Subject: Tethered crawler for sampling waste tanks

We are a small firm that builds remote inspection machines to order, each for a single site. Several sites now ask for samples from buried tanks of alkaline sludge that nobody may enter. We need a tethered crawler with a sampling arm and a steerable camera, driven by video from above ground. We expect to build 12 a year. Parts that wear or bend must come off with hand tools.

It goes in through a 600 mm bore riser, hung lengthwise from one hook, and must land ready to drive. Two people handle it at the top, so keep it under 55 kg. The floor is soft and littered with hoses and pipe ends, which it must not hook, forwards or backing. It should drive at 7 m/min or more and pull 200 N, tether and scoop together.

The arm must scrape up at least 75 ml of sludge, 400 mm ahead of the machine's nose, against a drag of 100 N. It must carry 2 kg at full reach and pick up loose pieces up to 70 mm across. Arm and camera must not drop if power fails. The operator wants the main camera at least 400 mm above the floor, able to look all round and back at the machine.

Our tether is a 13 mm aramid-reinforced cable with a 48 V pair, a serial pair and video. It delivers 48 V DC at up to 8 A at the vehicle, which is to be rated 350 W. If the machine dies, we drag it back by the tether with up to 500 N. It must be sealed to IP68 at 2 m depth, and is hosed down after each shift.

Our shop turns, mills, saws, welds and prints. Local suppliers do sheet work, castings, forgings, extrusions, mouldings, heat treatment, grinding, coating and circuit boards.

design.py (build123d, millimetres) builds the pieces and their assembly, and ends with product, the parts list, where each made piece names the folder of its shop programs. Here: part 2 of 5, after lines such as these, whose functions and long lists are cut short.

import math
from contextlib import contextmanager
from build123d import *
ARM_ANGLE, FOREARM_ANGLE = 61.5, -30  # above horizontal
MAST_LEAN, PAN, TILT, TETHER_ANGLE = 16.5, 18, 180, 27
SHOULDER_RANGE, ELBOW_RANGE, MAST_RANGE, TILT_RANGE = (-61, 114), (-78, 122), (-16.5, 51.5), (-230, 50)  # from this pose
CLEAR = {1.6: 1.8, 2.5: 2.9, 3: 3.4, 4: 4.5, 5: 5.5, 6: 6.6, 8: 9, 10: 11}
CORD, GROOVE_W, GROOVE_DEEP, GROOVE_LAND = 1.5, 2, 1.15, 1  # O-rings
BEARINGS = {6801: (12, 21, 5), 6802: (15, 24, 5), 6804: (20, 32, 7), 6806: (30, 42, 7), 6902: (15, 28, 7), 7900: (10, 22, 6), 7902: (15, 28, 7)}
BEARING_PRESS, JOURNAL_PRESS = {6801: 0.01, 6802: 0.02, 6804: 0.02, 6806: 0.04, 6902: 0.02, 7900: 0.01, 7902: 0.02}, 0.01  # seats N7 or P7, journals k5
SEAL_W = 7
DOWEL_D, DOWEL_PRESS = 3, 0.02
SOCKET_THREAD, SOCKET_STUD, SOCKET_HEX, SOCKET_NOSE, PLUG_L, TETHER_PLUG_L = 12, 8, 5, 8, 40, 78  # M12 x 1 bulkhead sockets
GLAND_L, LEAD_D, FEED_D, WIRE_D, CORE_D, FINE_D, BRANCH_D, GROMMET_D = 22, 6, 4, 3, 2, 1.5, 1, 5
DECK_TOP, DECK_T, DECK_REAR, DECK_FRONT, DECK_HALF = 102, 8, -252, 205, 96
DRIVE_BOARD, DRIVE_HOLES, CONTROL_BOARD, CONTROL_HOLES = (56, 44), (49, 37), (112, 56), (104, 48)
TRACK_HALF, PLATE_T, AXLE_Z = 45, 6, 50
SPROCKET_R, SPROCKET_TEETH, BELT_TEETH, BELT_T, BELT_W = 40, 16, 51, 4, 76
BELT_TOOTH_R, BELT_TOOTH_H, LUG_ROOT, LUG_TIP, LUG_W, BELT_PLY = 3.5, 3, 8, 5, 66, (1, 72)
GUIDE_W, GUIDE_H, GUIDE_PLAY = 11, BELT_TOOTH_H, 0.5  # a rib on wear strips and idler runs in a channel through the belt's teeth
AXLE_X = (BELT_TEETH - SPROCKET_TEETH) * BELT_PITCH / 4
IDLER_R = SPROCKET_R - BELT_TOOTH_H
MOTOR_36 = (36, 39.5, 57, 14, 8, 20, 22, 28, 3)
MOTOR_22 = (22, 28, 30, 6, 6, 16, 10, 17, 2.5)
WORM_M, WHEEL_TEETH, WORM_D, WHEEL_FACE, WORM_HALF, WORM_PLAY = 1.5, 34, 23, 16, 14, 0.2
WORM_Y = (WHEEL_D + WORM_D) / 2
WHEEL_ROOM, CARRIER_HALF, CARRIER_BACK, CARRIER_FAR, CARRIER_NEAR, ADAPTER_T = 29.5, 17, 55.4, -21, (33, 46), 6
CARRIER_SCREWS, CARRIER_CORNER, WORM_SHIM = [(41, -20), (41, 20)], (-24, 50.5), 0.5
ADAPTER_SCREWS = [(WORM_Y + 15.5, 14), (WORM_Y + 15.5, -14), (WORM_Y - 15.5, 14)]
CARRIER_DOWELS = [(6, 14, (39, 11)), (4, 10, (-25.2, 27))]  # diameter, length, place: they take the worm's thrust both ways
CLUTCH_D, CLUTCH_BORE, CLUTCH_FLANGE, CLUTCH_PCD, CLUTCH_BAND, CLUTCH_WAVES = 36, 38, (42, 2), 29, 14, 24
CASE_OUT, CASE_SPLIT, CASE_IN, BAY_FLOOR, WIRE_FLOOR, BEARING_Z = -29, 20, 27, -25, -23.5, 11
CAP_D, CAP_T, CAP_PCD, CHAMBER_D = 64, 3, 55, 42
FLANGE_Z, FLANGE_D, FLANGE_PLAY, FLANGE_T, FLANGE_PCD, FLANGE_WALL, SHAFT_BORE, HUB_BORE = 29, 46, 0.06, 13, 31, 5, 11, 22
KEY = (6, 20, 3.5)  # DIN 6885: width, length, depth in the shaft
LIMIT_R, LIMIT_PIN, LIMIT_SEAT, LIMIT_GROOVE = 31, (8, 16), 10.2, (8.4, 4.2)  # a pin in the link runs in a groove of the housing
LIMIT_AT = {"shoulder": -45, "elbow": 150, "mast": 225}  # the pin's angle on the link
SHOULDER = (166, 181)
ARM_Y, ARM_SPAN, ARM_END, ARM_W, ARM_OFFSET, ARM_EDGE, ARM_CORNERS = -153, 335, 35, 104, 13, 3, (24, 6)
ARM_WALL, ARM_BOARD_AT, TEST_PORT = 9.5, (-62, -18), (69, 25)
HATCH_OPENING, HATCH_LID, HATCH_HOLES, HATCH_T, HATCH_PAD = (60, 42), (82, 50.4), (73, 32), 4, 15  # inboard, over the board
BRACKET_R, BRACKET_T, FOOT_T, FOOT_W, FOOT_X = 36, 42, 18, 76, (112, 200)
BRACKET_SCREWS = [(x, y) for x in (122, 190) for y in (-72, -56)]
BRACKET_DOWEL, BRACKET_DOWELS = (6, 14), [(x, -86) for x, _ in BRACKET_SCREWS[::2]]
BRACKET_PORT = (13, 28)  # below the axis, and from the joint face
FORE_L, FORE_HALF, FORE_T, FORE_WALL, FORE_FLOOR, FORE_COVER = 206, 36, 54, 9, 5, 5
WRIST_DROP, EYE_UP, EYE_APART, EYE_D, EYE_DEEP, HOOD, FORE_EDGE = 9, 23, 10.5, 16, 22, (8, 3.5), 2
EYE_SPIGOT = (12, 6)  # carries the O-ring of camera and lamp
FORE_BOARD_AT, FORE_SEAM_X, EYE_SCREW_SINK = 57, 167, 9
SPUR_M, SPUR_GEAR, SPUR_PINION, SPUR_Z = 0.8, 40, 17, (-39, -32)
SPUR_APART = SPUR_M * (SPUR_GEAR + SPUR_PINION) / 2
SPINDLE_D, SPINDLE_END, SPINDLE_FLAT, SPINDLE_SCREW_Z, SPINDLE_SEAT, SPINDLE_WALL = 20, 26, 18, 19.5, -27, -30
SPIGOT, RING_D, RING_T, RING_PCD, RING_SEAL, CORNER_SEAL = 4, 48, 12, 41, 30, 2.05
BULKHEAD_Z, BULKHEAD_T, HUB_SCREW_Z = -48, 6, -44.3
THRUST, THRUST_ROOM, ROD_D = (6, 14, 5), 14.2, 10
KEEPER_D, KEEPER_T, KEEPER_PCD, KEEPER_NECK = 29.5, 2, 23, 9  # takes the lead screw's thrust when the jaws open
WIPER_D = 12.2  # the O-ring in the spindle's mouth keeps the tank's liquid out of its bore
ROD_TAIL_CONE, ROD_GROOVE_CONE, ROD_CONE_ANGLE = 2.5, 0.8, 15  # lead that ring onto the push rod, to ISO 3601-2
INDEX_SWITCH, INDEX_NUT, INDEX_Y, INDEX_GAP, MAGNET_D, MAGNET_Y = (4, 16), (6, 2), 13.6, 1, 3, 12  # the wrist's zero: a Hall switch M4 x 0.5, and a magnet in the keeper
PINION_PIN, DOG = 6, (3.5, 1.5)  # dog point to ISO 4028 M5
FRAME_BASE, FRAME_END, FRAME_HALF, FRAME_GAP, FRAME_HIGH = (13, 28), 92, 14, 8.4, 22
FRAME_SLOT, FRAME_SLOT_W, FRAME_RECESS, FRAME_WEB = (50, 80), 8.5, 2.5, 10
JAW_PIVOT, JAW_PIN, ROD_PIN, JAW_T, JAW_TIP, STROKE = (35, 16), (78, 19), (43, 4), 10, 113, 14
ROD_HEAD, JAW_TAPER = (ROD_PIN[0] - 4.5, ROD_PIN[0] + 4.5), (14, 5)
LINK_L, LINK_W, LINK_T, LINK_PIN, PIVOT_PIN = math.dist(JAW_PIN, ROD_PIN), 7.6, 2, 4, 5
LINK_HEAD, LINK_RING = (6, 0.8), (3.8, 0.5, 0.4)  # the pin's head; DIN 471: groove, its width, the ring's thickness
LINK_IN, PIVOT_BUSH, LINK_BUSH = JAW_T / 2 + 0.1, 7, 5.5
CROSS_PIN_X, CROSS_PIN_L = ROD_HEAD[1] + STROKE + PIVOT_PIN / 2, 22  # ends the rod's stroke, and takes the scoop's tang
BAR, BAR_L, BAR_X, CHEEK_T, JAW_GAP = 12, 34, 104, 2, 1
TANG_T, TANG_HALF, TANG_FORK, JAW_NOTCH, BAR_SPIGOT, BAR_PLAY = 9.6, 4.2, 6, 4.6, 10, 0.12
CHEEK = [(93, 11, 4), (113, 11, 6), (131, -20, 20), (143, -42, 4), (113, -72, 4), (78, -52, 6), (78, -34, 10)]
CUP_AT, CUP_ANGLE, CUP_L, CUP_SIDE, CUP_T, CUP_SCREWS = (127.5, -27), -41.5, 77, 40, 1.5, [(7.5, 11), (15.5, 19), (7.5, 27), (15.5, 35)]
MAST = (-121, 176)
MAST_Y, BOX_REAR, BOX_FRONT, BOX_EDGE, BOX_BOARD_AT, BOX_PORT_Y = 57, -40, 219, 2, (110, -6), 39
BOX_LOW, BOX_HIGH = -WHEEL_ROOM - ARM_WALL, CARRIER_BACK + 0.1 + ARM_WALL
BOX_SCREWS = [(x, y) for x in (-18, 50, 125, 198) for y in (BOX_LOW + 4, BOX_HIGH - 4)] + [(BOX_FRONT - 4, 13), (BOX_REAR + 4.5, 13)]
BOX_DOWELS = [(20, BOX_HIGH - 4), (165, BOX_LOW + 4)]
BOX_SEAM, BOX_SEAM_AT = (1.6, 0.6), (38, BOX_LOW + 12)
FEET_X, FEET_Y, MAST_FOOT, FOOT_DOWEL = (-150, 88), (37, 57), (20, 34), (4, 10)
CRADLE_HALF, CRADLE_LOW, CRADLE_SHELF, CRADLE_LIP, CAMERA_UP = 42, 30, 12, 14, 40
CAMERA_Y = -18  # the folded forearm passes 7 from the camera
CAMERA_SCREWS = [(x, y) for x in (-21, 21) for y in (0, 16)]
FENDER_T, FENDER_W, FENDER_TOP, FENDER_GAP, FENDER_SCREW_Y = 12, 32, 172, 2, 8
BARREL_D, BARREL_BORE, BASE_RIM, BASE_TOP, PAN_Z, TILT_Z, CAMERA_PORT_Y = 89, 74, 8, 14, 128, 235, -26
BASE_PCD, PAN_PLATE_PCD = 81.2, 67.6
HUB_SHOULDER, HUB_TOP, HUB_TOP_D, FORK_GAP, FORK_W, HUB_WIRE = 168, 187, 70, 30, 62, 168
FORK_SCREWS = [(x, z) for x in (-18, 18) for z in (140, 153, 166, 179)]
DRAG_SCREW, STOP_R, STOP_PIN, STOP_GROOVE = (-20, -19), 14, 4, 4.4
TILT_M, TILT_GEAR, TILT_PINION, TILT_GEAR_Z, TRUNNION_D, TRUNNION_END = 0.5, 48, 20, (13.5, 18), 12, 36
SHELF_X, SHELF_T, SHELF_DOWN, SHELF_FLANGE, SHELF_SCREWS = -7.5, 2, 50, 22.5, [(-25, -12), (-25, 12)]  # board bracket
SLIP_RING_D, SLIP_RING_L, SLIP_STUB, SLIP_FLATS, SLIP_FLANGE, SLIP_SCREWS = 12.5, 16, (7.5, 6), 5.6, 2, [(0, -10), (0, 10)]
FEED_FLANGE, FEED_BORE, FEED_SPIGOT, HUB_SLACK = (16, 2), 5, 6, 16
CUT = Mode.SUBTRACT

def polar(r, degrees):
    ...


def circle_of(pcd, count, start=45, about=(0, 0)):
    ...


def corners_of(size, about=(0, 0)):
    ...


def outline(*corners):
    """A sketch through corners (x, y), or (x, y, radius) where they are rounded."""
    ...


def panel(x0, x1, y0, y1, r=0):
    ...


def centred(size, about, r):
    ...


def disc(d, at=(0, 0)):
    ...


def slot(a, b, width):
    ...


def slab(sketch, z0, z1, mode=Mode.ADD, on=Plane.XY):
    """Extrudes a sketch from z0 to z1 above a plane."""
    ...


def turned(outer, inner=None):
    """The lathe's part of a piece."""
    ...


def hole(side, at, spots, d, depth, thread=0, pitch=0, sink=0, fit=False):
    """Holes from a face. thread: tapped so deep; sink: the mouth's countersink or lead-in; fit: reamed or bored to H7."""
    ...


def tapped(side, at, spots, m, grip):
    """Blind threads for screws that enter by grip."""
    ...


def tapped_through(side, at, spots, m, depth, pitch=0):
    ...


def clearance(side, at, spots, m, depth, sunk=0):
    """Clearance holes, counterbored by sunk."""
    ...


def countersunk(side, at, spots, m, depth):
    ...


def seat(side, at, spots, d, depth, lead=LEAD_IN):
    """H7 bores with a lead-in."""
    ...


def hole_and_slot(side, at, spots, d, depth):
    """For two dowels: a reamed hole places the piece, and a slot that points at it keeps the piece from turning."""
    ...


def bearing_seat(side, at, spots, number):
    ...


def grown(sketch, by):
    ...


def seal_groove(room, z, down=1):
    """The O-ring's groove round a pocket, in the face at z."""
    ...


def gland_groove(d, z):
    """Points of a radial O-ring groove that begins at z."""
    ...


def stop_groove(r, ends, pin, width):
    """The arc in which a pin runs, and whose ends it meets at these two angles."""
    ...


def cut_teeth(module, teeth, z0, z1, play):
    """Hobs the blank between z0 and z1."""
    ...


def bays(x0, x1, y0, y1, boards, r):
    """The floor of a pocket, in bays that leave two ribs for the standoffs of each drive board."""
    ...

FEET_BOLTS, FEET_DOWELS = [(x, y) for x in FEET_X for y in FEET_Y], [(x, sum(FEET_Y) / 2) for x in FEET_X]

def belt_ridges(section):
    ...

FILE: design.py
def belt_ply():
    """The cord ply lies on the pitch line, and stands on one edge in the mould."""
    t, wide = BELT_PLY
    with BuildPart() as ply:
        with BuildSketch(Plane.XY.offset(-BELT_W / 2)):
            SlotCenterToCenter(2 * AXLE_X, 2 * SPROCKET_R + BELT_T + t)
            SlotCenterToCenter(2 * AXLE_X, 2 * SPROCKET_R + BELT_T - t, mode=CUT)
        extrude(amount=wide)
    return ply.part


def make_track_belt():
    back, tip, channel = SPROCKET_R + BELT_T, AXLE_Z, GUIDE_W / 2 + GUIDE_PLAY
    inside = slot((-AXLE_X, 0), (AXLE_X, 0), 2 * SPROCKET_R)
    teeth = belt_ridges(disc(2 * BELT_TOOTH_R - 0.1, (IDLER_R + BELT_TOOTH_R, 0)))
    lugs = belt_ridges(outline((back - 1, -LUG_ROOT / 2), (tip, -LUG_TIP / 2), (tip, LUG_TIP / 2), (back - 1, LUG_ROOT / 2)))
    with BuildPart() as belt:
        slab(slot((-AXLE_X, 0), (AXLE_X, 0), 2 * back) - inside + teeth, -BELT_W / 2, BELT_W / 2)
        slab(inside, -channel, channel, CUT)
        slab(lugs, -LUG_W / 2, LUG_W / 2)
        add(belt_ply(), mode=CUT)
    return belt.part


# ======== Worm joint of shoulder, elbow and mast ========

CAP_SCREWS, FLANGE_SCREWS, FLANGE_DOWEL = circle_of(CAP_PCD, 4), circle_of(FLANGE_PCD, 6, 0), polar(16, 30)
WORM_ROOT, WORM_TIP = WORM_D - 2.5 * WORM_M, WORM_D + 2 * WORM_M
WORM_GAP = math.pi * WORM_M / 2 - 2.5 * WORM_M * math.tan(math.radians(20))  # the groove's width at its root
MOTOR_FACE = CARRIER_NEAR[1] + ADAPTER_T
ELBOW_TURN = 180 + ARM_ANGLE - FOREARM_ANGLE
LIMIT_ENDS = {"shoulder": [ARM_ANGLE + q for q in SHOULDER_RANGE], "elbow": [ELBOW_TURN - q for q in ELBOW_RANGE],
    "mast": [-MAST_LEAN - q for q in MAST_RANGE]}  # how far the link is turned on its housing


def moved(spots, place):
    return [tuple((place * Pos(*spot)).position)[:2] for spot in spots]


WORM_JOURNALS = [(BEARINGS[7900][0] + JOURNAL_PRESS, CARRIER_FAR - BEARINGS[7900][2], CARRIER_FAR),
    (BEARINGS[7902][0] + JOURNAL_PRESS, CARRIER_NEAR[1] - BEARINGS[7902][2], CARRIER_NEAR[1])]


def make_worm_carrier():
    """Two dowels take the worm's thrust to the floor of the pocket; the screws only hold it down."""
    end, web = 0.1 - WHEEL_ROOM, WORM_Y + BEARINGS[7902][1] / 2 + 0.1
    with BuildPart() as carrier:
        slab(outline((end, 21.5, 5.5), (end, CARRIER_BACK, 7.5), (CARRIER_NEAR[1], CARRIER_BACK, 0.5), (CARRIER_NEAR[1], -25.5, 2), (CARRIER_NEAR[0], -25.5, 2),
            (CARRIER_NEAR[0], web, 4.2), (CARRIER_FAR, web, 4.2), (CARRIER_FAR, 21.5, 0.5)), -CARRIER_HALF, CARRIER_HALF)
        seat("+X", CARRIER_NEAR[1], [(WORM_Y, 0)], BEARINGS[7902][1] - BEARING_PRESS[7902], 18)
        hole("+X", CARRIER_FAR + 4.2, [(WORM_Y, 0)], 24, 4.2)
        hole("+X", CARRIER_FAR, [(WORM_Y, 0)], BEARINGS[7900][1] - BEARING_PRESS[7900], BEARINGS[7900][2] + WORM_SHIM, fit=True)
        hole("-X", end, [(WORM_Y, 0)], 18, 3)
        tapped("+X", CARRIER_NEAR[1], ADAPTER_SCREWS, 3, 6)
        tapped("-Z", -CARRIER_HALF, CARRIER_SCREWS, 4, 8)
        for d, length, spot in CARRIER_DOWELS:
            seat("-Z", -CARRIER_HALF, [spot], d + 0.02, length / 2 + 0.5, 0.3)
        clearance("+Z", CARRIER_HALF, [CARRIER_CORNER], 3, 2 * CARRIER_HALF, 5)
    return carrier.part


CLUTCH_SCREWS, CLUTCH_LOW = circle_of(CLUTCH_PCD, 3, 60), -WHEEL_FACE / 2 - CLUTCH_FLANGE[1]


def hub_keyway():
    """DIN 6885."""
    return panel(0, HUB_BORE / 2 + 2.8, -KEY[0] / 2, KEY[0] / 2)


def make_clutch_hub():
    """The worm wheel grips it through a tolerance ring, which slips before a load from outside harms teeth, bearings or scoop."""
    half, (flange, t), pilot, boss = WHEEL_FACE / 2, CLUTCH_FLANGE, CLUTCH_BORE - 0.05, 33.5
    step = CLUTCH_BAND + 0.5 - half
    with BuildPart() as hub:
        turned([(CLUTCH_D, -half, 0.5), (CLUTCH_D, step), (pilot, step, 0.3), (pilot, half + 0.1), (flange, half + 0.1), (flange, half + t, 0.3),
            (boss, half + t), (boss, BEARING_Z, 0.3)], [(HUB_BORE, -half, 0.5), (HUB_BORE, BEARING_Z, 0.5)])
        slab(hub_keyway(), -half, BEARING_Z, CUT)
        tapped("-Z", -half, CLUTCH_SCREWS, 2.5, 4)
    return hub.part


def make_clutch_washer():
    """Keeps ring and wheel on the hub."""
    d, t = CLUTCH_FLANGE
    with BuildPart() as washer:
        slab(disc(d) - disc(HUB_BORE + 0.4) - grown(hub_keyway(), 0.3), 0, t)
        countersunk("-Z", 0, CLUTCH_SCREWS, 2.5, t)
    return washer.part


def make_motor_adapter():
    with BuildPart() as adapter:
        slab(outline((WORM_Y - 19, -18, 2), (WORM_Y + 6, -18, 10), (CARRIER_BACK, -16.5, 2), (CARRIER_BACK, 18, 2), (WORM_Y - 19, 18, 2)), 0, ADAPTER_T)
        hole("-Z", 0, [(WORM_Y, 0)], MOTOR_36[6] + 0.1, ADAPTER_T)
        clearance("-Z", 0, ADAPTER_SCREWS, 3, ADAPTER_T)
        countersunk("-Z", 0, circle_of(MOTOR_36[7], 4, 0, (WORM_Y, 0)), 3, ADAPTER_T)
    return adapter.part


def make_joint_shaft():
    small, big, top = BEARINGS[6804], BEARINGS[6806][0], FLANGE_Z + FLANGE_T
    clip = -BEARING_Z - small[2]
    with BuildPart() as shaft:
        turned([(small[0], clip - 3, 0.5), (small[0], clip - 1.3), (19, clip - 1.3), (19, clip), (small[0], clip), (small[0], 1 - BEARING_Z),
            (HUB_BORE - 0.02, 1 - BEARING_Z, 0.3), (HUB_BORE - 0.02, BEARING_Z), (big, BEARING_Z, 1),
                (big, FLANGE_Z), (FLANGE_D - FLANGE_PLAY, FLANGE_Z, 0.3), *gland_groove(FLANGE_D - FLANGE_PLAY, top - 7), (FLANGE_D - FLANGE_PLAY, top, 0.5)],
                [(SHAFT_BORE, clip - 3, 1.5), (SHAFT_BORE, top, 1)])
        reach = (KEY[1] - KEY[0]) / 2
        slab(slot((0, 0.5 - reach), (0, 0.5 + reach), KEY[0]), HUB_BORE / 2 - KEY[2], HUB_BORE / 2, CUT, Plane.YZ)
        tapped("+Z", top, FLANGE_SCREWS, 5, 7)
        seat("+Z", top, [FLANGE_DOWEL], 4.1, 6, 0.3)  # still free after hardening: the dowel is tight in the link
    return shaft.part


def make_joint_cap():
    with BuildPart() as cap:
        slab(disc(CAP_D), 0, CAP_T)
        countersunk("+Z", CAP_T, CAP_SCREWS, 3, CAP_T)
    return cap.part


def cap_seat(side, at, spot=(0, 0), deep=6):
    """The recess of a flush cap, its O-ring groove and screws, and the wire chamber under it."""
    down = 1 if side == "+Z" else -1
    floor = at - down * CAP_T
    slab(disc(CAP_D + 0.4, spot), at, floor, CUT)
    slab(disc(CHAMBER_D, spot), floor, floor - down * deep, CUT)
    seal_groove(disc(CHAMBER_D, spot), floor, down)
    tapped(side, floor, circle_of(CAP_PCD, 4, 45, spot), 3, 5)


def cap_side(joint):
    """Bearing boss, wire way and cap in the wall on a worm joint's outer side."""
    centre = moved([(0, 0)], joint)
    slab(disc(38, centre[0]), -CARRIER_HALF, -BEARING_Z)
    slab(joint * slot((22.5, 0), (56, 0), 10), WIRE_FLOOR, -BEARING_Z, CUT)
    cap_seat("-Z", CASE_OUT, centre[0])
    bearing_seat("+Z", -BEARING_Z, centre, 6804)
    hole("+Z", -BEARING_Z, centre, 29, 10)
    countersunk("-Z", CASE_OUT, moved(CARRIER_SCREWS, joint), 4, -CARRIER_HALF - CASE_OUT)
    tapped("+Z", -CARRIER_HALF, moved([CARRIER_CORNER], joint), 3, 6)
    for d, length, spot in CARRIER_DOWELS:
        hole("+Z", -CARRIER_HALF, moved([spot], joint), d - DOWEL_PRESS, length / 2 + 0.5, fit=True)


def seal_side(name, joint):
    """Bearing, lip seal and the stop pin's groove in the wall on a worm joint's flange side."""
    centre = moved([(0, 0)], joint)
    bearing_seat("-Z", BEARING_Z, centre, 6806)
    hole("-Z", BEARING_Z, centre, 38.5, CASE_IN - BEARING_Z)
    seat("+Z", CASE_IN, centre, BEARINGS[6806][1], SEAL_W + 0.5)
    groove = stop_groove(LIMIT_R, [LIMIT_AT[name] + end for end in LIMIT_ENDS[name]], LIMIT_PIN[0], LIMIT_GROOVE[0])
    slab(joint * groove, CASE_IN - LIMIT_GROOVE[1], CASE_IN, CUT)


def flange_seat(name, wires=True):
    """Takes a joint shaft's flange and the stop pin; the face of the link lies at z = 0."""
    back = FLANGE_T + FLANGE_WALL
    seat("-Z", 0, [(0, 0)], FLANGE_D, FLANGE_T, 1)
    seat("-Z", 0, [polar(LIMIT_R, LIMIT_AT[name])], LIMIT_PIN[0] - DOWEL_PRESS, LIMIT_SEAT, 0.3)
    clearance("-Z", FLANGE_T, FLANGE_SCREWS, 5, FLANGE_WALL)
    hole("-Z", FLANGE_T, [FLANGE_DOWEL], 4 - DOWEL_PRESS, FLANGE_WALL, fit=True)
    if wires:
        hole("+Z", back, [(0, 0)], SHAFT_BORE + 2, FLANGE_WALL, sink=SHAFT_BORE + 6)
    else:  # the screws stand in the wet, so an O-ring shuts the shaft's bore
        seal_groove(disc(SHAFT_BORE + 2), FLANGE_T, -1)


# ======== Arm ========

ARM_HALF = ARM_SPAN / 2 + ARM_END
ARM_JOINTS = [Pos(-ARM_SPAN / 2, -ARM_OFFSET), Pos(ARM_SPAN / 2, ARM_OFFSET) * Rot(0, 0, 180)]
ARM_SCREWS = [(s * x, s * (ARM_W / 2 - 4)) for x in (-188, -125, -60, 5, 70, 135, 170)
    for s in (-1, 1)] + [(s * (ARM_SPAN / 2 + 25.5), s * (ARM_OFFSET + 26.5)) for s in (-1, 1)]
ARM_DOWELS = [(-155 * s, s * (ARM_W / 2 - 4)) for s in (-1, 1)]


def arm_outline(x, y, round_corner, square_corner):
    return outline((-x, -y, round_corner), (x, -y, square_corner), (x, y, round_corner), (-x, y, square_corner))


def arm_room():
    return arm_outline(ARM_SPAN / 2 + WHEEL_ROOM, ARM_W / 2 - ARM_WALL, WHEEL_ROOM, 7)


HATCH_SCREWS = corners_of(HATCH_HOLES, ARM_BOARD_AT)


def hatch_opening():
    return centred(HATCH_OPENING, ARM_BOARD_AT, 6)


def make_upper_arm():
    x, y = ARM_SPAN / 2 - CARRIER_NEAR[1] + 0.5, ARM_W / 2 - ARM_WALL
    with BuildPart() as arm:
        slab(arm_outline(ARM_HALF, ARM_W / 2, *ARM_CORNERS), CASE_OUT, CASE_SPLIT)
        fillet(arm.edges().group_by(Axis.Z)[0], ARM_EDGE)
        slab(arm_room(), -CARRIER_HALF, CASE_SPLIT, CUT)
        slab(panel(-x, x, -y, y, 7), BAY_FLOOR + 6, 0, CUT)
        for bay in bays(-x, x, -y, y, ARM_BOARD_AT[:1], 7):
            slab(bay, BAY_FLOOR, 0, CUT)
        seal_groove(arm_room(), CASE_SPLIT)
        for joint in ARM_JOINTS:
            cap_side(joint)
        tapped("+Z", CASE_SPLIT, ARM_SCREWS, 3, 5)
        seat("+Z", CASE_SPLIT, ARM_DOWELS, DOWEL_D - DOWEL_PRESS, 5, 0.3)
        tapped("+Z", BAY_FLOOR + 6, corners_of(DRIVE_HOLES, ARM_BOARD_AT), 3, 6)
        tapped_through("-Z", CASE_OUT, moved([TEST_PORT], ARM_JOINTS[1]), 4, BAY_FLOOR - CASE_OUT)  # leak-test port
    return arm.part


def make_upper_arm_cover():
    with BuildPart() as cover:
        slab(arm_outline(ARM_HALF, ARM_W / 2, *ARM_CORNERS), CASE_SPLIT, CASE_IN)
        slab(panel(-6, 126, -36, 36, 10), CASE_SPLIT, CASE_IN - 4, CUT)
        slab(centred((HATCH_LID[0], HATCH_OPENING[1] + 5), ARM_BOARD_AT, 4), HATCH_PAD, CASE_SPLIT)
        slab(centred((HATCH_LID[0] + 0.4, HATCH_LID[1] + 0.4), ARM_BOARD_AT, 5.2), CASE_IN - HATCH_T, CASE_IN, CUT)
        slab(hatch_opening(), HATCH_PAD, CASE_IN, CUT)
        seal_groove(hatch_opening(), CASE_IN - HATCH_T)
        tapped("+Z", CASE_IN - HATCH_T, HATCH_SCREWS, 3, 4)
        for name, joint in zip(("shoulder", "elbow"), ARM_JOINTS):
            slab(joint * disc(50), BEARING_Z, CASE_SPLIT)
            seal_side(name, joint)
        countersunk("+Z", CASE_IN, ARM_SCREWS, 3, CASE_IN - CASE_SPLIT)
        hole_and_slot("-Z", CASE_SPLIT, ARM_DOWELS, DOWEL_D, 4)
    return cover.part


def make_hatch_lid():
    with BuildPart() as lid:
        slab(centred(HATCH_LID, (0, 0), 5), 0, HATCH_T)
        countersunk("+Z", HATCH_T, corners_of(HATCH_HOLES), 3, HATCH_T)
    return lid.part


BRACKET_Y, BRACKET_LOW = ARM_Y + FLANGE_Z, SHOULDER[1] - DECK_TOP


def make_shoulder_bracket():
    """y points down to the deck."""
    x0, x1, top = FOOT_X[0] - SHOULDER[0], BRACKET_R, BRACKET_LOW - FOOT_T
    with BuildPart() as bracket:
        slab(outline((x0, BRACKET_LOW), (x0, top, 2), (-BRACKET_R, top, 8.5), (-BRACKET_R, 0), (0, 0), (0, -BRACKET_R), (x1, -BRACKET_R, 27),
            (x1, BRACKET_LOW)) + disc(2 * BRACKET_R), 0, BRACKET_T)
        slab(outline((x0, BRACKET_LOW), (x0, top, 2), (x1, top), (x1, BRACKET_LOW)), BRACKET_T, FOOT_W)
        cap_seat("+Z", BRACKET_T, deep=BRACKET_T - CAP_T - FLANGE_T - FLANGE_WALL)
        flange_seat("shoulder")
        clearance("-Y", top, [(x - SHOULDER[0], y - BRACKET_Y) for x, y in BRACKET_SCREWS], 6, FOOT_T)
        hole_and_slot("+Y", BRACKET_LOW, [(x - SHOULDER[0], y - BRACKET_Y) for x, y in BRACKET_DOWELS], BRACKET_DOWEL[0], BRACKET_DOWEL[1] / 2 + 0.5)
        hole("-X", -BRACKET_R, [BRACKET_PORT], SOCKET_THREAD, 28, 11, 1)
    return bracket.part


FORE_SPLIT, FORE_IN, FORE_PAD = FORE_T - FORE_COVER, FORE_HALF - FORE_WALL, FORE_FLOOR + 5
FORE_SCREWS = [(x, s * (FORE_HALF - 3.7)) for x in (-12, 45, 110, 170) for s in (-1, 1)] + [(3.7 - FORE_HALF, 0)]
EYES = [(-EYE_UP, FORE_T / 2 + s * EYE_APART) for s in (-1, 1)]
BULKHEAD_SCREW = (FORE_L + BULKHEAD_Z - BULKHEAD_T / 2, WRIST_DROP - SPUR_APART / 2)
EYE_SCREW_X = FORE_L - 17


def fore_outline():
    return outline((-FORE_HALF, -FORE_HALF, 18), (FORE_L, -FORE_HALF), (FORE_L, FORE_HALF, 1), (-FORE_HALF, FORE_HALF, 18))


def fore_room():
    return outline((-FORE_IN, -FORE_IN, 18), (FORE_L + SPINDLE_WALL, -FORE_IN, 5.2), (FORE_L + SPINDLE_WALL, FORE_IN, 5.2), (-FORE_IN, FORE_IN, 18))


def spindle_seat(side, at, spot, start):
    """Bearing bore of a spindle, with the chamfer that takes the collar's O-ring."""
    seat(side, at, [spot], BEARINGS[6804][1], -SPINDLE_SEAT, CORNER_SEAL)
    hole(side, at, [spot], 28, 1 - SPINDLE_WALL)
    tapped(side, at, circle_of(RING_PCD, 4, start, spot), 2.5, 5)


def pinion_pin_seat(side, at, spot):
    seat(side, at, [spot], PINION_PIN + 0.02, 1 - SPINDLE_WALL, 0.8)


def make_forearm():
    """y points down; the elbow's flange enters at z = 0."""
    bulkhead, wrist, front, wall = FORE_L + BULKHEAD_Z, (WRIST_DROP, FORE_T / 2), FORE_L + HOOD[0], EYES[0][1] - EYE_D / 2
    hood = outline((FORE_L - 1, -FORE_HALF), (front, -FORE_HALF), (front, HOOD[1] - FORE_HALF, 1), (FORE_L - 1, HOOD[1] - FORE_HALF))  # over camera and lamp
    with BuildPart() as arm:
        slab(outline((-FORE_HALF, -FORE_HALF, 18), (front, -FORE_HALF), (front, FORE_HALF), (-FORE_HALF, FORE_HALF, 18)), 0, FORE_SPLIT)
        fillet(arm.edges().group_by(Axis.Z)[0].sort_by(Axis.X)[:-1], FORE_EDGE)
        slab(fore_outline() + hood, 0, FORE_SPLIT, Mode.INTERSECT)
        slab(fore_room(), FLANGE_T + FLANGE_WALL, FORE_SPLIT, CUT)
        slab(panel(FLANGE_D / 2 + 3, FORE_L + SPINDLE_WALL, -FORE_IN, FORE_IN, 5.2), FORE_PAD, FORE_SPLIT, CUT)
        for bay in bays(FLANGE_D / 2 + 3, bulkhead, -FORE_IN, FORE_IN, [FORE_BOARD_AT], 5.2):
            slab(bay, FORE_FLOOR, FORE_PAD, CUT)
        seal_groove(fore_room(), FORE_SPLIT)
        slab(slot((FORE_SEAM_X, 3 - FORE_HALF), (FORE_SEAM_X, FORE_HALF - 3), BOX_SEAM[0]), 0, BOX_SEAM[1], CUT)  # seam
        flange_seat("elbow")
        tapped("+Z", FORE_SPLIT, FORE_SCREWS, 3, 5)
        tapped("+Z", FORE_PAD, corners_of(DRIVE_HOLES, (FORE_BOARD_AT, 0)), 3, 6)
        countersunk("-Z", 0, [BULKHEAD_SCREW], 3, FORE_FLOOR)
        spindle_seat("+X", FORE_L, wrist, 45)
        pinion_pin_seat("+X", FORE_L, (WRIST_DROP - SPUR_APART, FORE_T / 2))
        seat("+X", FORE_L, EYES, EYE_D, EYE_DEEP)
        seat("+X", FORE_L - EYE_DEEP, EYES, *EYE_SPIGOT, 0.8)
        hole("+X", FORE_L, EYES, 6, -SPINDLE_WALL + 4)
        hole("-Z", 0, [(EYE_SCREW_X, -EYE_UP)], 4, wall + 1, wall + 1, sink=EYE_SCREW_SINK)
        tapped_through("-Y", -FORE_HALF, [(EYE_SCREW_X, EYES[1][1])], 4, FORE_HALF - EYE_UP - EYE_D / 2 + 1)
    return arm.part


def make_forearm_cover():
    with BuildPart() as cover:
        slab(fore_outline(), 0, FORE_COVER)
        countersunk("+Z", FORE_COVER, FORE_SCREWS, 3, FORE_COVER)
    return cover.part


# ======== Spindle of wrist and pan ========

SPUR_PLAY = 0.05
KEEPER_SCREWS, SHAFT_END = circle_of(KEEPER_PCD, 4), BULKHEAD_Z - BULKHEAD_T + MOTOR_22[5]
PINION_D_BORE = (MOTOR_22[4] + 0.04, MOTOR_22[4] / 2 - 0.48)  # across, and from the axis to the flat

def make_spindle():
    clip, tip, journal, wiper = -SPIGOT, SPUR_M * (SPUR_GEAR + 2), SPINDLE_D + JOURNAL_PRESS, SPINDLE_END - GROOVE_W
    with BuildPart() as spindle:
        turned([(tip, SPUR_Z[0]), (tip, SPUR_Z[1]), (23, SPUR_Z[1]), (23, SPINDLE_SEAT, 0.3), (journal, SPINDLE_SEAT), (journal, clip), (19, clip),
            (19, clip + 1.3), (journal, clip + 1.3), (journal, clip + 2), (SPINDLE_D, clip + 4), (SPINDLE_D, SPINDLE_END, 1)],
               [(THRUST_ROOM, SPUR_Z[0], 0.5), (THRUST_ROOM, SPINDLE_WALL), (ROD_D, SPINDLE_WALL), (ROD_D, wiper, 0.4), (WIPER_D, wiper),
               (WIPER_D, SPINDLE_END, 0.3)])
        cut_teeth(SPUR_M, SPUR_GEAR, *SPUR_Z, SPUR_PLAY)
        for s, side in ((-1, "-Y"), (1, "+Y")):  # flats and seats for the dog screws
            slab(panel(-SPINDLE_D, SPINDLE_D, s * SPINDLE_FLAT / 2, s * SPINDLE_D), SPINDLE_SCREW_Z - 4, SPINDLE_END, CUT)
            hole(side, s * SPINDLE_FLAT / 2, [(0, SPINDLE_SCREW_Z)], DOG[0], DOG[1] + 0.2)
        tapped("-Z", SPUR_Z[0], KEEPER_SCREWS, 2.5, 4)
    return spindle.part


def make_spindle_pinion():
    """It runs on a pin under its teeth, and floats on the motor's D shaft, which gives torque only."""
    low, top, hub, tip = BULKHEAD_Z + 0.5, SPUR_Z[1] + 0.5, 11.4, SPUR_M * (SPUR_PINION + 2)
    shaft, flat = PINION_D_BORE
    with BuildPart() as pinion:
        turned([(hub, low, 0.3), (hub, SPUR_Z[0] - 0.5), (tip, SPUR_Z[0] - 0.5), (tip, top)],
            [(2 * flat, low), (2 * flat, SHAFT_END), (PINION_PIN + 0.03, SHAFT_END), (PINION_PIN + 0.03, top, 0.3)])
        cut_teeth(SPUR_M, SPUR_PINION, SPUR_Z[0] - 0.5, top, SPUR_PLAY)
        slab(disc(shaft) & panel(-shaft, flat, -shaft, shaft), low, SHAFT_END, CUT)
    return pinion.part


PINION_SEAL_Z = -7


def make_pinion_pin():
    """From ground bar; it lies between the seal collar and the motor's shaft."""
    with BuildPart() as pin:
        turned([(PINION_PIN, SHAFT_END + 0.3, 0.5), *gland_groove(PINION_PIN, PINION_SEAL_Z), (PINION_PIN, 0, 0.3)])
    return pin.part


def make_bearing_spacer():
    d, high = BEARINGS[6804][1] - 0.1, -SPINDLE_SEAT - SPIGOT - 2 * BEARINGS[6804][2]
    with BuildPart() as spacer:
        turned([(d, 0, 0.3), (d, high, 0.3)], [(28.5, 0), (28.5, high)])
    return spacer.part


def make_seal_collar():
    spigot, floor = BEARINGS[6804][1] - 0.04, RING_T - SEAL_W - 0.5
    with BuildPart() as collar:
        turned([(spigot, -SPIGOT, 0.3), (spigot, 0), (RING_D, 0, 0.3), (RING_D, RING_T, 0.5)],
            [(28.5, -SPIGOT), (28.5, 2), (24, 2), (24, floor), (RING_SEAL, floor), (RING_SEAL, RING_T, 0.5)])
        clearance("+Z", RING_T, circle_of(RING_PCD, 4), 2.5, RING_T, 5)
    return collar.part


def small_motor_seat(spot):
    hole("+Z", BULKHEAD_T, [spot], MOTOR_22[6] + 0.1, BULKHEAD_T)
    countersunk("+Z", BULKHEAD_T, circle_of(MOTOR_22[7], 4, 45, spot), 2.5, BULKHEAD_T)


LEAD_HOLES = [(WRIST_DROP + EYE_UP, s * (EYE_APART + 1)) for s in (-1, 1)]  # for camera and lamp


def make_wrist_bulkhead():
    low, high, near = WRIST_DROP - FORE_IN + 0.1, WRIST_DROP + FORE_IN - 0.1, FORE_T / 2 - FORE_FLOOR
    with BuildPart() as plate:
        slab(outline((low, 0.3 - near, 1), (high, 0.3 - near, 1), (high, near - 5.2), (high - 5.4, near - 5.2), (high - 5.4, near), (low + 5.4, near),
            (low + 5.4, near - 5.2), (low, near - 5.2)), 0, BULKHEAD_T)
        small_motor_seat((0, 0))
        small_motor_seat((SPUR_APART, 0))
        hole("+Z", BULKHEAD_T, LEAD_HOLES, GROMMET_D, BULKHEAD_T)
        tapped_through("+Z", BULKHEAD_T, [(0, INDEX_Y)], INDEX_SWITCH[0], BULKHEAD_T, 0.5)
        tapped("+Y", near, [(SPUR_APART / 2, BULKHEAD_T / 2)], 3, 7)
    return plate.part


def make_lead_screw():
    """Its collar lies between the thrust bearing and the keeper."""
    low, collar, hub = BULKHEAD_Z + 0.5, SPINDLE_WALL - THRUST[2], 13
    neck = (SPUR_Z[0] - KEEPER_T - 0.2, SPUR_Z[0] + 0.03)
    with BuildPart() as screw:
        turned([(hub, low, 0.3), (hub, neck[0]), (KEEPER_NECK, neck[0]), (KEEPER_NECK, neck[1]), (hub, neck[1]), (hub, collar, 0.3), (THRUST[0], collar),
            (THRUST[0], -5, 0.6)])
        seat("-Z", low, [(0, 0)], MOTOR_22[4], 10.3, 0.3)
        tapped_through("+X", hub / 2, [(0, HUB_SCREW_Z)], 3, 4.3)
    return screw.part


def make_keeper():
    with BuildPart() as keeper:
        slab(disc(KEEPER_D) - slot((0, 0), (KEEPER_D, 0), KEEPER_NECK + 0.2), -KEEPER_T, 0)
        countersunk("-Z", -KEEPER_T, KEEPER_SCREWS, 2.5, KEEPER_T)
        hole("-Z", -KEEPER_T, [(0, MAGNET_Y)], MAGNET_D + 0.1, KEEPER_T, sink=MAGNET_D + 0.5)
    return keeper.part


ROD_TAIL, ROD_SEAL_Z, LEAD_THREAD = SPINDLE_WALL + 3, 3, 23.5


def make_push_rod():
    """It goes through the wiper greased, tail first. The tail and the land past the groove begin with a cone, whose edges are rounded by tumbling."""
    d, head = ROD_D - 0.05, ROD_HEAD
    cone = lambda z, length: [(d - 2 * length * math.tan(math.radians(ROD_CONE_ANGLE)), z), (d, z + length)]
    with BuildPart() as rod:
        turned([*cone(ROD_TAIL, ROD_TAIL_CONE), *gland_groove(d, ROD_SEAL_Z)[:-1], *cone(ROD_SEAL_Z + GROOVE_W, ROD_GROOVE_CONE),
            (d, head[0]), (19, head[0], 0.3), (19, head[1], 0.5)])
        for s in (-1, 1):
            slab(panel(-10, 10, s * JAW_T / 2, s * 10), *head, CUT)
        tapped("-Z", ROD_TAIL, [(0, 0)], 6, LEAD_THREAD - 1.5)
        hole("+Y", JAW_T / 2, [(s * ROD_PIN[1], ROD_PIN[0]) for s in (-1, 1)], LINK_PIN + 0.03, JAW_T, fit=True)
    return rod.part


# ======== Gripper and scoop ========

def make_gripper_frame():
    half = [(FRAME_BASE[0], FRAME_HIGH, 2), (46, FRAME_HIGH, 12), (FRAME_END, 13, 8)]
    with BuildPart() as frame:
        slab(outline(*half, *[(x, -y, r) for x, y, r in half[::-1]]), -FRAME_HALF, FRAME_HALF)
        for way in (-1, 1):
            slab(slot((FRAME_SLOT[0], 0), (FRAME_SLOT[1], 0), FRAME_SLOT_W), way * (FRAME_HALF - FRAME_RECESS), way * FRAME_HALF, CUT)
        for end, way in zip(FRAME_SLOT, (-1, 1)):  # the linkage is flushed through here, on both sides of the cross pin's web
            slab(slot((CROSS_PIN_X + way * FRAME_WEB, 0), (end, 0), FRAME_SLOT_W), -FRAME_HALF, FRAME_HALF, CUT)
        slab(panel(FRAME_BASE[1], FRAME_END + 1, -FRAME_HIGH, FRAME_HIGH), -FRAME_GAP, FRAME_GAP, CUT)
        hole("+Z", FRAME_HALF, [(JAW_PIVOT[0], s * JAW_PIVOT[1]) for s in (-1, 1)], PIVOT_PIN - DOWEL_PRESS, 2 * FRAME_HALF, fit=True)
        hole("+Z", FRAME_HALF - FRAME_RECESS, [(CROSS_PIN_X, 0)], PIVOT_PIN - DOWEL_PRESS, 2 * (FRAME_HALF - FRAME_RECESS), fit=True)
        seat("-X", FRAME_BASE[0], [(0, 0)], SPINDLE_D + 0.02, SPINDLE_END - FRAME_BASE[0])
        hole("-X", FRAME_BASE[0], [(0, 0)], ROD_D + 0.5, FRAME_BASE[1] - FRAME_BASE[0])
        tapped_through("+Z", FRAME_HALF, [(SPINDLE_SCREW_Z, 0)], 5, 5)
        tapped_through("-Z", -FRAME_HALF, [(SPINDLE_SCREW_Z, 0)], 5, 5)
    return frame.part


def make_jaw():
    grip, wide, tip, vee = JAW_GAP, FRAME_GAP - 0.2, BAR_L / 2 - 0.2, BAR / math.sqrt(2)
    side = outline((JAW_PIVOT[0], JAW_PIVOT[1] - 5.5), (70, 12, 20), (86, 11, 5.2), (95, grip, 1), (BAR_X - vee + grip, grip), (BAR_X, vee),
        (BAR_X + vee - grip, grip), (JAW_TIP, grip, 0.5), (JAW_TIP, 7, 3), (96, 23, 14), (70, 25, 40), (JAW_PIVOT[0], JAW_PIVOT[1] + 5.5))
    side = side + disc(11, JAW_PIVOT) - slot((BAR_X, 0), (BAR_X, vee - 2.3), 5.2)  # the vee takes a square handle
    with BuildPart() as jaw:
        slab(side, -JAW_T / 2, JAW_T / 2)
        slab(disc(11, JAW_PIVOT), -wide, wide)
        slab(side & panel(FRAME_END + 2, JAW_TIP, 0, 30), -tip, tip)
        for s in (-1, 1):  # the tapered tip finds its way between the scoop's cheeks
            slab(outline((JAW_TIP - JAW_TAPER[0], s * tip), (JAW_TIP, s * tip), (JAW_TIP, s * (tip - JAW_TAPER[1]))), 0, -30, CUT, Plane.XZ)
        slab(panel(FRAME_END - 2, BAR_X, 0, JAW_NOTCH), -JAW_T / 2, JAW_T / 2, CUT)  # the scoop's tang passes here
        seat("+Z", wide, [JAW_PIVOT], PIVOT_BUSH, 2 * wide, 0.3)
        seat("+Z", JAW_T / 2, [JAW_PIN], LINK_BUSH, JAW_T, 0.3)
    return jaw.part


def make_jaw_link():
    with BuildPart() as link:
        slab(slot((0, 0), (LINK_L, 0), LINK_W), 0, LINK_T)
        hole("+Z", LINK_T, [(0, 0), (LINK_L, 0)], LINK_PIN + 0.03, LINK_T, fit=True)
    return link.part


def make_link_pin():
    """Pressed into one link by the land under its head; a ring keeps the other on. It can be punched out with the jaws open."""
    (head, high), (groove, wide, _), face = LINK_HEAD, LINK_RING, LINK_IN + LINK_T
    land = LINK_PIN + 0.03 + DOWEL_PRESS
    with BuildPart() as pin:
        turned([(head, -face - high, 0.2), (head, -face), (land, -face), (land, -LINK_IN - 0.3), (LINK_PIN, -LINK_IN), (LINK_PIN, face),
            (groove, face), (groove, face + wide),
            (LINK_PIN, face + wide), (LINK_PIN, face + wide + 0.4, 0.2)])
    return pin.part


CUP_PLACE = Plane((*CUP_AT, 0), x_dir=(*polar(1, CUP_ANGLE), 0), z_dir=(*polar(1, CUP_ANGLE - 90), 0)).location
CUP_BOLTS = [tuple((CUP_PLACE * Pos(x, 0, z)).position)[:2] for x, z in CUP_SCREWS]
BAR_END = BAR_L / 2 + CHEEK_T - 0.1


def diamond(side, about=(0, 0)):
    return outline(*circle_of(side * math.sqrt(2), 4, 0, about))


def make_scoop_cheek():
    with BuildPart() as cheek:
        slab(outline(*CHEEK), 0, CHEEK_T)
        slab(diamond(BAR_SPIGOT, (BAR_X, 0)), 0, CHEEK_T, CUT)  # takes the digging moment from the bar's square
        clearance("+Z", CHEEK_T, CUP_BOLTS, 3, CHEEK_T)
    return cheek.part


def make_scoop_bar():
    """A square handle for the jaws' vees. Its forked tang sits on the frame's cross pin, and takes the drag's moment off the jaws."""
    corner, pin, mouth = BAR / math.sqrt(2), CROSS_PIN_X - BAR_X, PIVOT_PIN / 2 + 0.1
    half = [(0, corner), (TANG_HALF - corner, TANG_HALF, 3.2), (pin + 12, TANG_HALF, 6), (pin + 5, TANG_FORK, 3), (pin - 2.2, TANG_FORK, 0.5),
        (pin - 2.2, TANG_FORK - 1.5), (pin - 0.3, mouth)]
    with BuildPart() as bar:
        slab(outline((corner, 0), *half, *[(x, -y, *r) for x, y, *r in half[::-1]]) - slot((pin - 3, 0), (pin + 0.4, 0), 2 * mouth), -TANG_T / 2, TANG_T / 2)
        slab(diamond(BAR), -BAR_L / 2, BAR_L / 2)
        slab(diamond(BAR_SPIGOT - BAR_PLAY), -BAR_END, BAR_END)
        for side, way in (("+Z", 1), ("-Z", -1)):
            tapped(side, way * BAR_END, [(0, 0)], 4, 9)
    return bar.part


CUP_HALF, CUP_BEND = BAR_L / 2, 2 * CUP_T


def cup_section(wall):
    return outline((wall - CUP_HALF, CUP_SIDE), (wall - CUP_HALF, wall, CUP_BEND - wall), (CUP_HALF - wall, wall, CUP_BEND - wall), (CUP_HALF - wall, CUP_SIDE))


def make_scoop_cup():
    with BuildPart() as cup:
        slab(cup_section(0) - cup_section(CUP_T), 0, CUP_L, on=Plane.YZ)
        clearance("+Y", CUP_HALF, CUP_SCREWS, 3, 2 * CUP_HALF)
    return cup.part


def make_scoop_end():
    """Lip and back wall, welded in tight all round; the cup then holds 88 ml."""
    with BuildPart() as end:
        slab(cup_section(CUP_T), 0, CUP_T)
    return end.part


# ======== Mast ========

FOOT_HIGH = MAST[1] + BOX_LOW - DECK_TOP


def box_outline():
    return panel(BOX_REAR, BOX_FRONT, BOX_LOW, BOX_HIGH, 4)


def box_room():
    return panel(-WHEEL_ROOM, BOX_FRONT - ARM_WALL, -WHEEL_ROOM, BOX_HIGH - ARM_WALL, 7)


def make_mast_box():
    with BuildPart() as box:
        slab(box_outline(), -CARRIER_HALF, CASE_IN)
        fillet(box.edges().group_by(Axis.Z)[-1], BOX_EDGE)
        slab(box_room(), -CARRIER_HALF, BEARING_Z, CUT)
        slab(box_floor(), BEARING_Z, CASE_IN - 4, CUT)
        seal_groove(box_room(), -CARRIER_HALF, -1)
        seal_side("mast", Pos())
        (x, y), (wide, deep) = BOX_SEAM_AT, BOX_SEAM
        slab(slot((x, BOX_LOW + 4), (x, BOX_HIGH - 4), wide) + slot((x, y), (BOX_FRONT - 4, y), wide), CASE_IN - deep, CASE_IN, CUT)  # seams
        tapped("-Z", -CARRIER_HALF, BOX_SCREWS, 3, 8)
        seat("-Z", -CARRIER_HALF, BOX_DOWELS, DOWEL_D - DOWEL_PRESS, 5, 0.3)
        tapped("-Y", BOX_LOW, [(x - MAST[0], MAST_Y - y) for x, y in FEET_BOLTS], 4, 6.2)
        seat("-Y", BOX_LOW, [(x - MAST[0], MAST_Y - y) for x, y in FEET_DOWELS], FOOT_DOWEL[0] + 0.02, FOOT_DOWEL[1] / 2 + 0.5, 0.3)
        tapped_through("+X", BOX_FRONT, [(BOX_PORT_Y, 0)], SOCKET_THREAD, ARM_WALL, 1)
    return box.part


def box_floor():
    """The deep part of the mast box's pocket; the bearing's boss and the stop groove's wall stand in the rest."""
    x0, x1, y1 = -WHEEL_ROOM, BOX_FRONT - ARM_WALL, BOX_HIGH - ARM_WALL
    return outline((x0, 21, 5.2), (-18, 21, 6), (-10, 25, 20), (25, 25, 24), (25, x0, 7), (x1, x0, 7), (x1, y1, 7), (x0, y1, 7))


def make_mast_box_cover():
    x0, x1, y0, y1 = CARRIER_NEAR[1] - 0.5, BOX_FRONT - ARM_WALL, -WHEEL_ROOM, BOX_HIGH - ARM_WALL
    with BuildPart() as cover:
        slab(box_outline(), CASE_OUT, -CARRIER_HALF)
        slab(panel(x0, x1, y0, y1, 7), BAY_FLOOR + 6, -CARRIER_HALF, CUT)
        for bay in bays(x0, x1, y0, y1, BOX_BOARD_AT[:1], 7):
            slab(bay, BAY_FLOOR, -CARRIER_HALF, CUT)
        cap_side(Pos())
        countersunk("-Z", CASE_OUT, BOX_SCREWS, 3, -CARRIER_HALF - CASE_OUT)
        seat("+Z", -CARRIER_HALF, BOX_DOWELS, DOWEL_D + 0.02, 4, 0.3)
        tapped("+Z", BAY_FLOOR + 6, corners_of(DRIVE_HOLES, BOX_BOARD_AT), 3, 6)
    return cover.part


def make_mast_foot():
    apart = FEET_Y[1] - FEET_Y[0]
    with BuildPart() as foot:
        slab(panel(-MAST_FOOT[0] / 2, MAST_FOOT[0] / 2, -MAST_FOOT[1] / 2, MAST_FOOT[1] / 2, 4), 0, FOOT_HIGH)
        clearance("+Z", FOOT_HIGH, [(0, -apart / 2), (0, apart / 2)], 4, FOOT_HIGH)
        seat("+Z", FOOT_HIGH, [(0, 0)], FOOT_DOWEL[0] - DOWEL_PRESS, FOOT_HIGH, 0.3)  # a dowel in each end
    return foot.part


CRADLE_FACE = MAST_Y - FLANGE_Z
CRADLE_AXIS = CRADLE_FACE - CAMERA_Y  # from the flange's face to the camera's axis
FENDER_SCREWS, FENDER_OUT = [(CAMERA_UP - CRADLE_SHELF / 2, CRADLE_AXIS + s * FENDER_SCREW_Y) for s in (-1, 1)], BARREL_D / 2 + FENDER_GAP + FENDER_T


def make_camera_cradle():
    shelf = CAMERA_UP - CRADLE_SHELF
    with BuildPart() as cradle:
        slab(outline((-CRADLE_HALF, -CRADLE_LOW, 20), (CRADLE_HALF, -CRADLE_LOW, 20), (CRADLE_HALF, CAMERA_UP, 1), (-CRADLE_HALF, CAMERA_UP, 1)), 0,
            FLANGE_T + FLANGE_WALL)
        slab(outline((-CRADLE_HALF, shelf), (CRADLE_HALF, shelf), (CRADLE_HALF, CAMERA_UP, 1), (-CRADLE_HALF, CAMERA_UP, 1)),
            FLANGE_T + FLANGE_WALL, CRADLE_AXIS + CRADLE_LIP)
        flange_seat("mast", wires=False)
        clearance("-Y", shelf, [(x, CRADLE_AXIS - y) for x, y in CAMERA_SCREWS], 5, CRADLE_SHELF)
        tapped("-X", -CRADLE_HALF, FENDER_SCREWS, 5, 9)
    return cradle.part


def make_camera_fender():
    """It stands on the cradle behind the camera, and meets a pipe first when the crawler backs."""
    low, top, face = CAMERA_UP - CRADLE_SHELF, CAMERA_UP + FENDER_TOP, FENDER_T - FENDER_OUT
    with BuildPart() as fender:
        slab(outline((-FENDER_OUT, low, 2), (-CRADLE_HALF, low), (-CRADLE_HALF, CAMERA_UP - 1), (face, CAMERA_UP - 1, 4.2), (face, top, 0.5),
            (-FENDER_OUT, top, FENDER_T - 1)), CRADLE_AXIS - FENDER_W / 2, CRADLE_AXIS + FENDER_W / 2)
        clearance("-X", -FENDER_OUT, FENDER_SCREWS, 5, FENDER_OUT - CRADLE_HALF, 5.5)
    return fender.part


# ======== Camera ========

BASE_SCREW_SPOTS, PAN_PLATE_SCREWS = circle_of(BASE_PCD, 6, 0), circle_of(PAN_PLATE_PCD, 3, 60)


def make_camera_barrel():
    step, wall = PAN_Z + BULKHEAD_Z, PAN_Z + SPINDLE_WALL
    bore, seat_z = BEARINGS[6804][1], PAN_Z + SPINDLE_SEAT
    with BuildPart() as barrel:
        turned([(BARREL_D, BASE_RIM, 0.3), (BARREL_D, PAN_Z, 0.5)], [(BARREL_BORE, BASE_RIM, 1), (BARREL_BORE, step), (61.6, step), (61.6, wall), (28, wall),
            (28, seat_z), (bore, seat_z), (bore, PAN_Z, CORNER_SEAL)])
        tapped("+Z", PAN_Z, circle_of(RING_PCD, 4), 2.5, 5)
        pinion_pin_seat("+Z", PAN_Z, (SPUR_APART, 0))
        tapped("-Z", BASE_RIM, BASE_SCREW_SPOTS, 3, 8)
        tapped("-Z", step, PAN_PLATE_SCREWS, 3, 6)
    return barrel.part


def make_camera_base():
    spigot = BARREL_BORE - 0.05
    with BuildPart() as base:
        turned([(BARREL_D, 0, 0.3), (BARREL_D, BASE_RIM, 0.3), (spigot, BASE_RIM), *gland_groove(spigot, BASE_RIM + 2.2), (spigot, BASE_TOP, 0.5)])
        countersunk("-Z", 0, BASE_SCREW_SPOTS, 3, BASE_RIM)
        tapped("-Z", 0, CAMERA_SCREWS, 5, 8)
        tapped_through("-Z", 0, [(0, CAMERA_PORT_Y)], SOCKET_THREAD, BASE_TOP, 1)
    return base.part


def make_pan_plate():
    with BuildPart() as plate:
        slab(disc(BARREL_BORE - 0.2), 0, BULKHEAD_T)
        seat("-Z", 0, [(0, 0)], SLIP_RING_D + 0.05, BULKHEAD_T, 0.3)
        tapped_through("+Z", BULKHEAD_T, SLIP_SCREWS, 2.5, BULKHEAD_T)
        small_motor_seat((SPUR_APART, 0))
        clearance("+Z", BULKHEAD_T, PAN_PLATE_SCREWS, 3, BULKHEAD_T)
        tapped_through("+Z", BULKHEAD_T, SHELF_SCREWS, 3, BULKHEAD_T)
    return plate.part


SHELF_BOARD_Z = -SHELF_DOWN + DRIVE_BOARD[1] / 2 - 1


def make_board_bracket():
    t, half = SHELF_T, DRIVE_BOARD[0] / 2 + 1
    with BuildPart() as bracket:
        slab(outline((SHELF_X, -SHELF_DOWN - 2), (SHELF_X, 0, 2 * t), (SHELF_X - SHELF_FLANGE, 0), (SHELF_X - SHELF_FLANGE, -t), (SHELF_X - t, -t, t),
            (SHELF_X - t, -SHELF_DOWN - 2)), -half, half, on=Plane.XZ)
        for s in (-1, 1):  # the flange is cut back to clear the barrel
            slab(outline((SHELF_X - 10, s * half), (SHELF_X - SHELF_FLANGE, s * half), (SHELF_X - SHELF_FLANGE, s * 17)), -t, 0, CUT)
        clearance("+Z", 0, SHELF_SCREWS, 3, t)
        clearance("+X", SHELF_X, corners_of(DRIVE_HOLES, (0, SHELF_BOARD_Z)), 3, t)
    return bracket.part


FEED_TOP = SPINDLE_END + FEED_FLANGE[1]
FEED_SEAL_Z = FEED_TOP + 2


def make_feed_through():
    """Joins the dry rooms of barrel and hub, and turns the slip ring's rotor by its slot. The hub holds its flange down."""
    d, low, tip = ROD_D - 0.05, BULKHEAD_Z + 1, FEED_TOP + FEED_SPIGOT
    with BuildPart() as tube:
        turned([(d, low, 0.8), (d, SPINDLE_END), (FEED_FLANGE[0], SPINDLE_END), (FEED_FLANGE[0], FEED_TOP, 0.3), (d, FEED_TOP),
            *gland_groove(d, FEED_SEAL_Z), (d, tip, 0.5)], [(FEED_BORE, low), (FEED_BORE, tip, 0.5)])
        slab(panel(-d, d, -SLIP_FLATS / 2 - 0.1, SLIP_FLATS / 2 + 0.1), low, low + SLIP_STUB[1], CUT)
    return tube.part


def make_pan_hub():
    """z from the barrel's top face."""
    wires, top, floor = HUB_WIRE - PAN_Z, HUB_TOP - PAN_Z, FEED_TOP
    with BuildPart() as hub:
        turned([(BARREL_D, 0.5, 0.5), (BARREL_D, HUB_SHOULDER - PAN_Z), (HUB_TOP_D, top)],
               [(RING_D + 2, 0.5, 0.5), (RING_D + 2, RING_T + 1), (SPINDLE_D + 0.02, RING_T + 1, 0.5), (SPINDLE_D + 0.02, floor),
               (0, floor), (0, top)])
        for s, side in ((1, "+Y"), (-1, "-Y")):
            slab(panel(-BARREL_D, BARREL_D, s * FORK_GAP, s * BARREL_D), 0, top, CUT)
            tapped(side, s * FORK_GAP, [(x, z - PAN_Z) for x, z in FORK_SCREWS], 3, 5)
            tapped_through(side, s * FORK_GAP, [(0, SPINDLE_SCREW_Z)], 5, FORK_GAP - SPINDLE_FLAT / 2)
        seat("-Z", floor, [(0, 0)], ROD_D, wires - floor)
        seat("+Y", FORK_GAP, [(0, wires)], TRUNNION_D, FORK_GAP + HUB_SLACK)  # for the whip's lower end, and the slack that lets its plug come out
    return hub.part


FORK_LOW, FORK_SEAT = PAN_Z + 0.5 - TILT_Z, FORK_GAP + 7
FORK_SPOTS = [(x, z - TILT_Z) for x, z in FORK_SCREWS]
WHIP_ENDS = [(0, 0), (0, HUB_WIRE - TILT_Z)]


def fork_outline():
    with BuildSketch() as flat:
        add(panel(-FORK_W / 2, FORK_W / 2, FORK_LOW, 0))
        add(disc(FORK_W))
    return flat.sketch


def fork_blank():
    """A slice of the barrel that ends in a dome about the tilt axis."""
    r = BARREL_D / 2
    with BuildPart() as arm:
        with BuildSketch():
            add(panel(0, r, FORK_LOW, 0))
            add(disc(BARREL_D) & panel(0, r, 0, r))
        revolve(axis=Axis.Y)
        slab(fork_outline(), FORK_GAP, r + 1, Mode.INTERSECT)
    return arm.part


def make_fork_drive_arm():
    r, groove = BARREL_D / 2, stop_groove(STOP_R, [TILT + q for q in TILT_RANGE], STOP_PIN, STOP_GROOVE)
    with BuildPart() as arm:
        add(fork_blank())
        slab(groove, FORK_GAP, FORK_GAP + STOP_PIN, CUT)  # the stop pin runs here, so the head's lead can't be wound off
        clearance("+Z", r, FORK_SPOTS, 3, r - FORK_GAP, r - FORK_SEAT)
        seat("-Z", FORK_GAP, [(0, 0)], TRUNNION_D + 0.02, TRUNNION_END - FORK_GAP)
        hole("+Z", r, [(0, 0)], CLEAR[3], r - TRUNNION_END)
        hole("+Z", r, [(0, 0)], 7.5, 4)
        tapped_through("-Z", FORK_GAP, [DRAG_SCREW], 3, 11)
    return arm.part
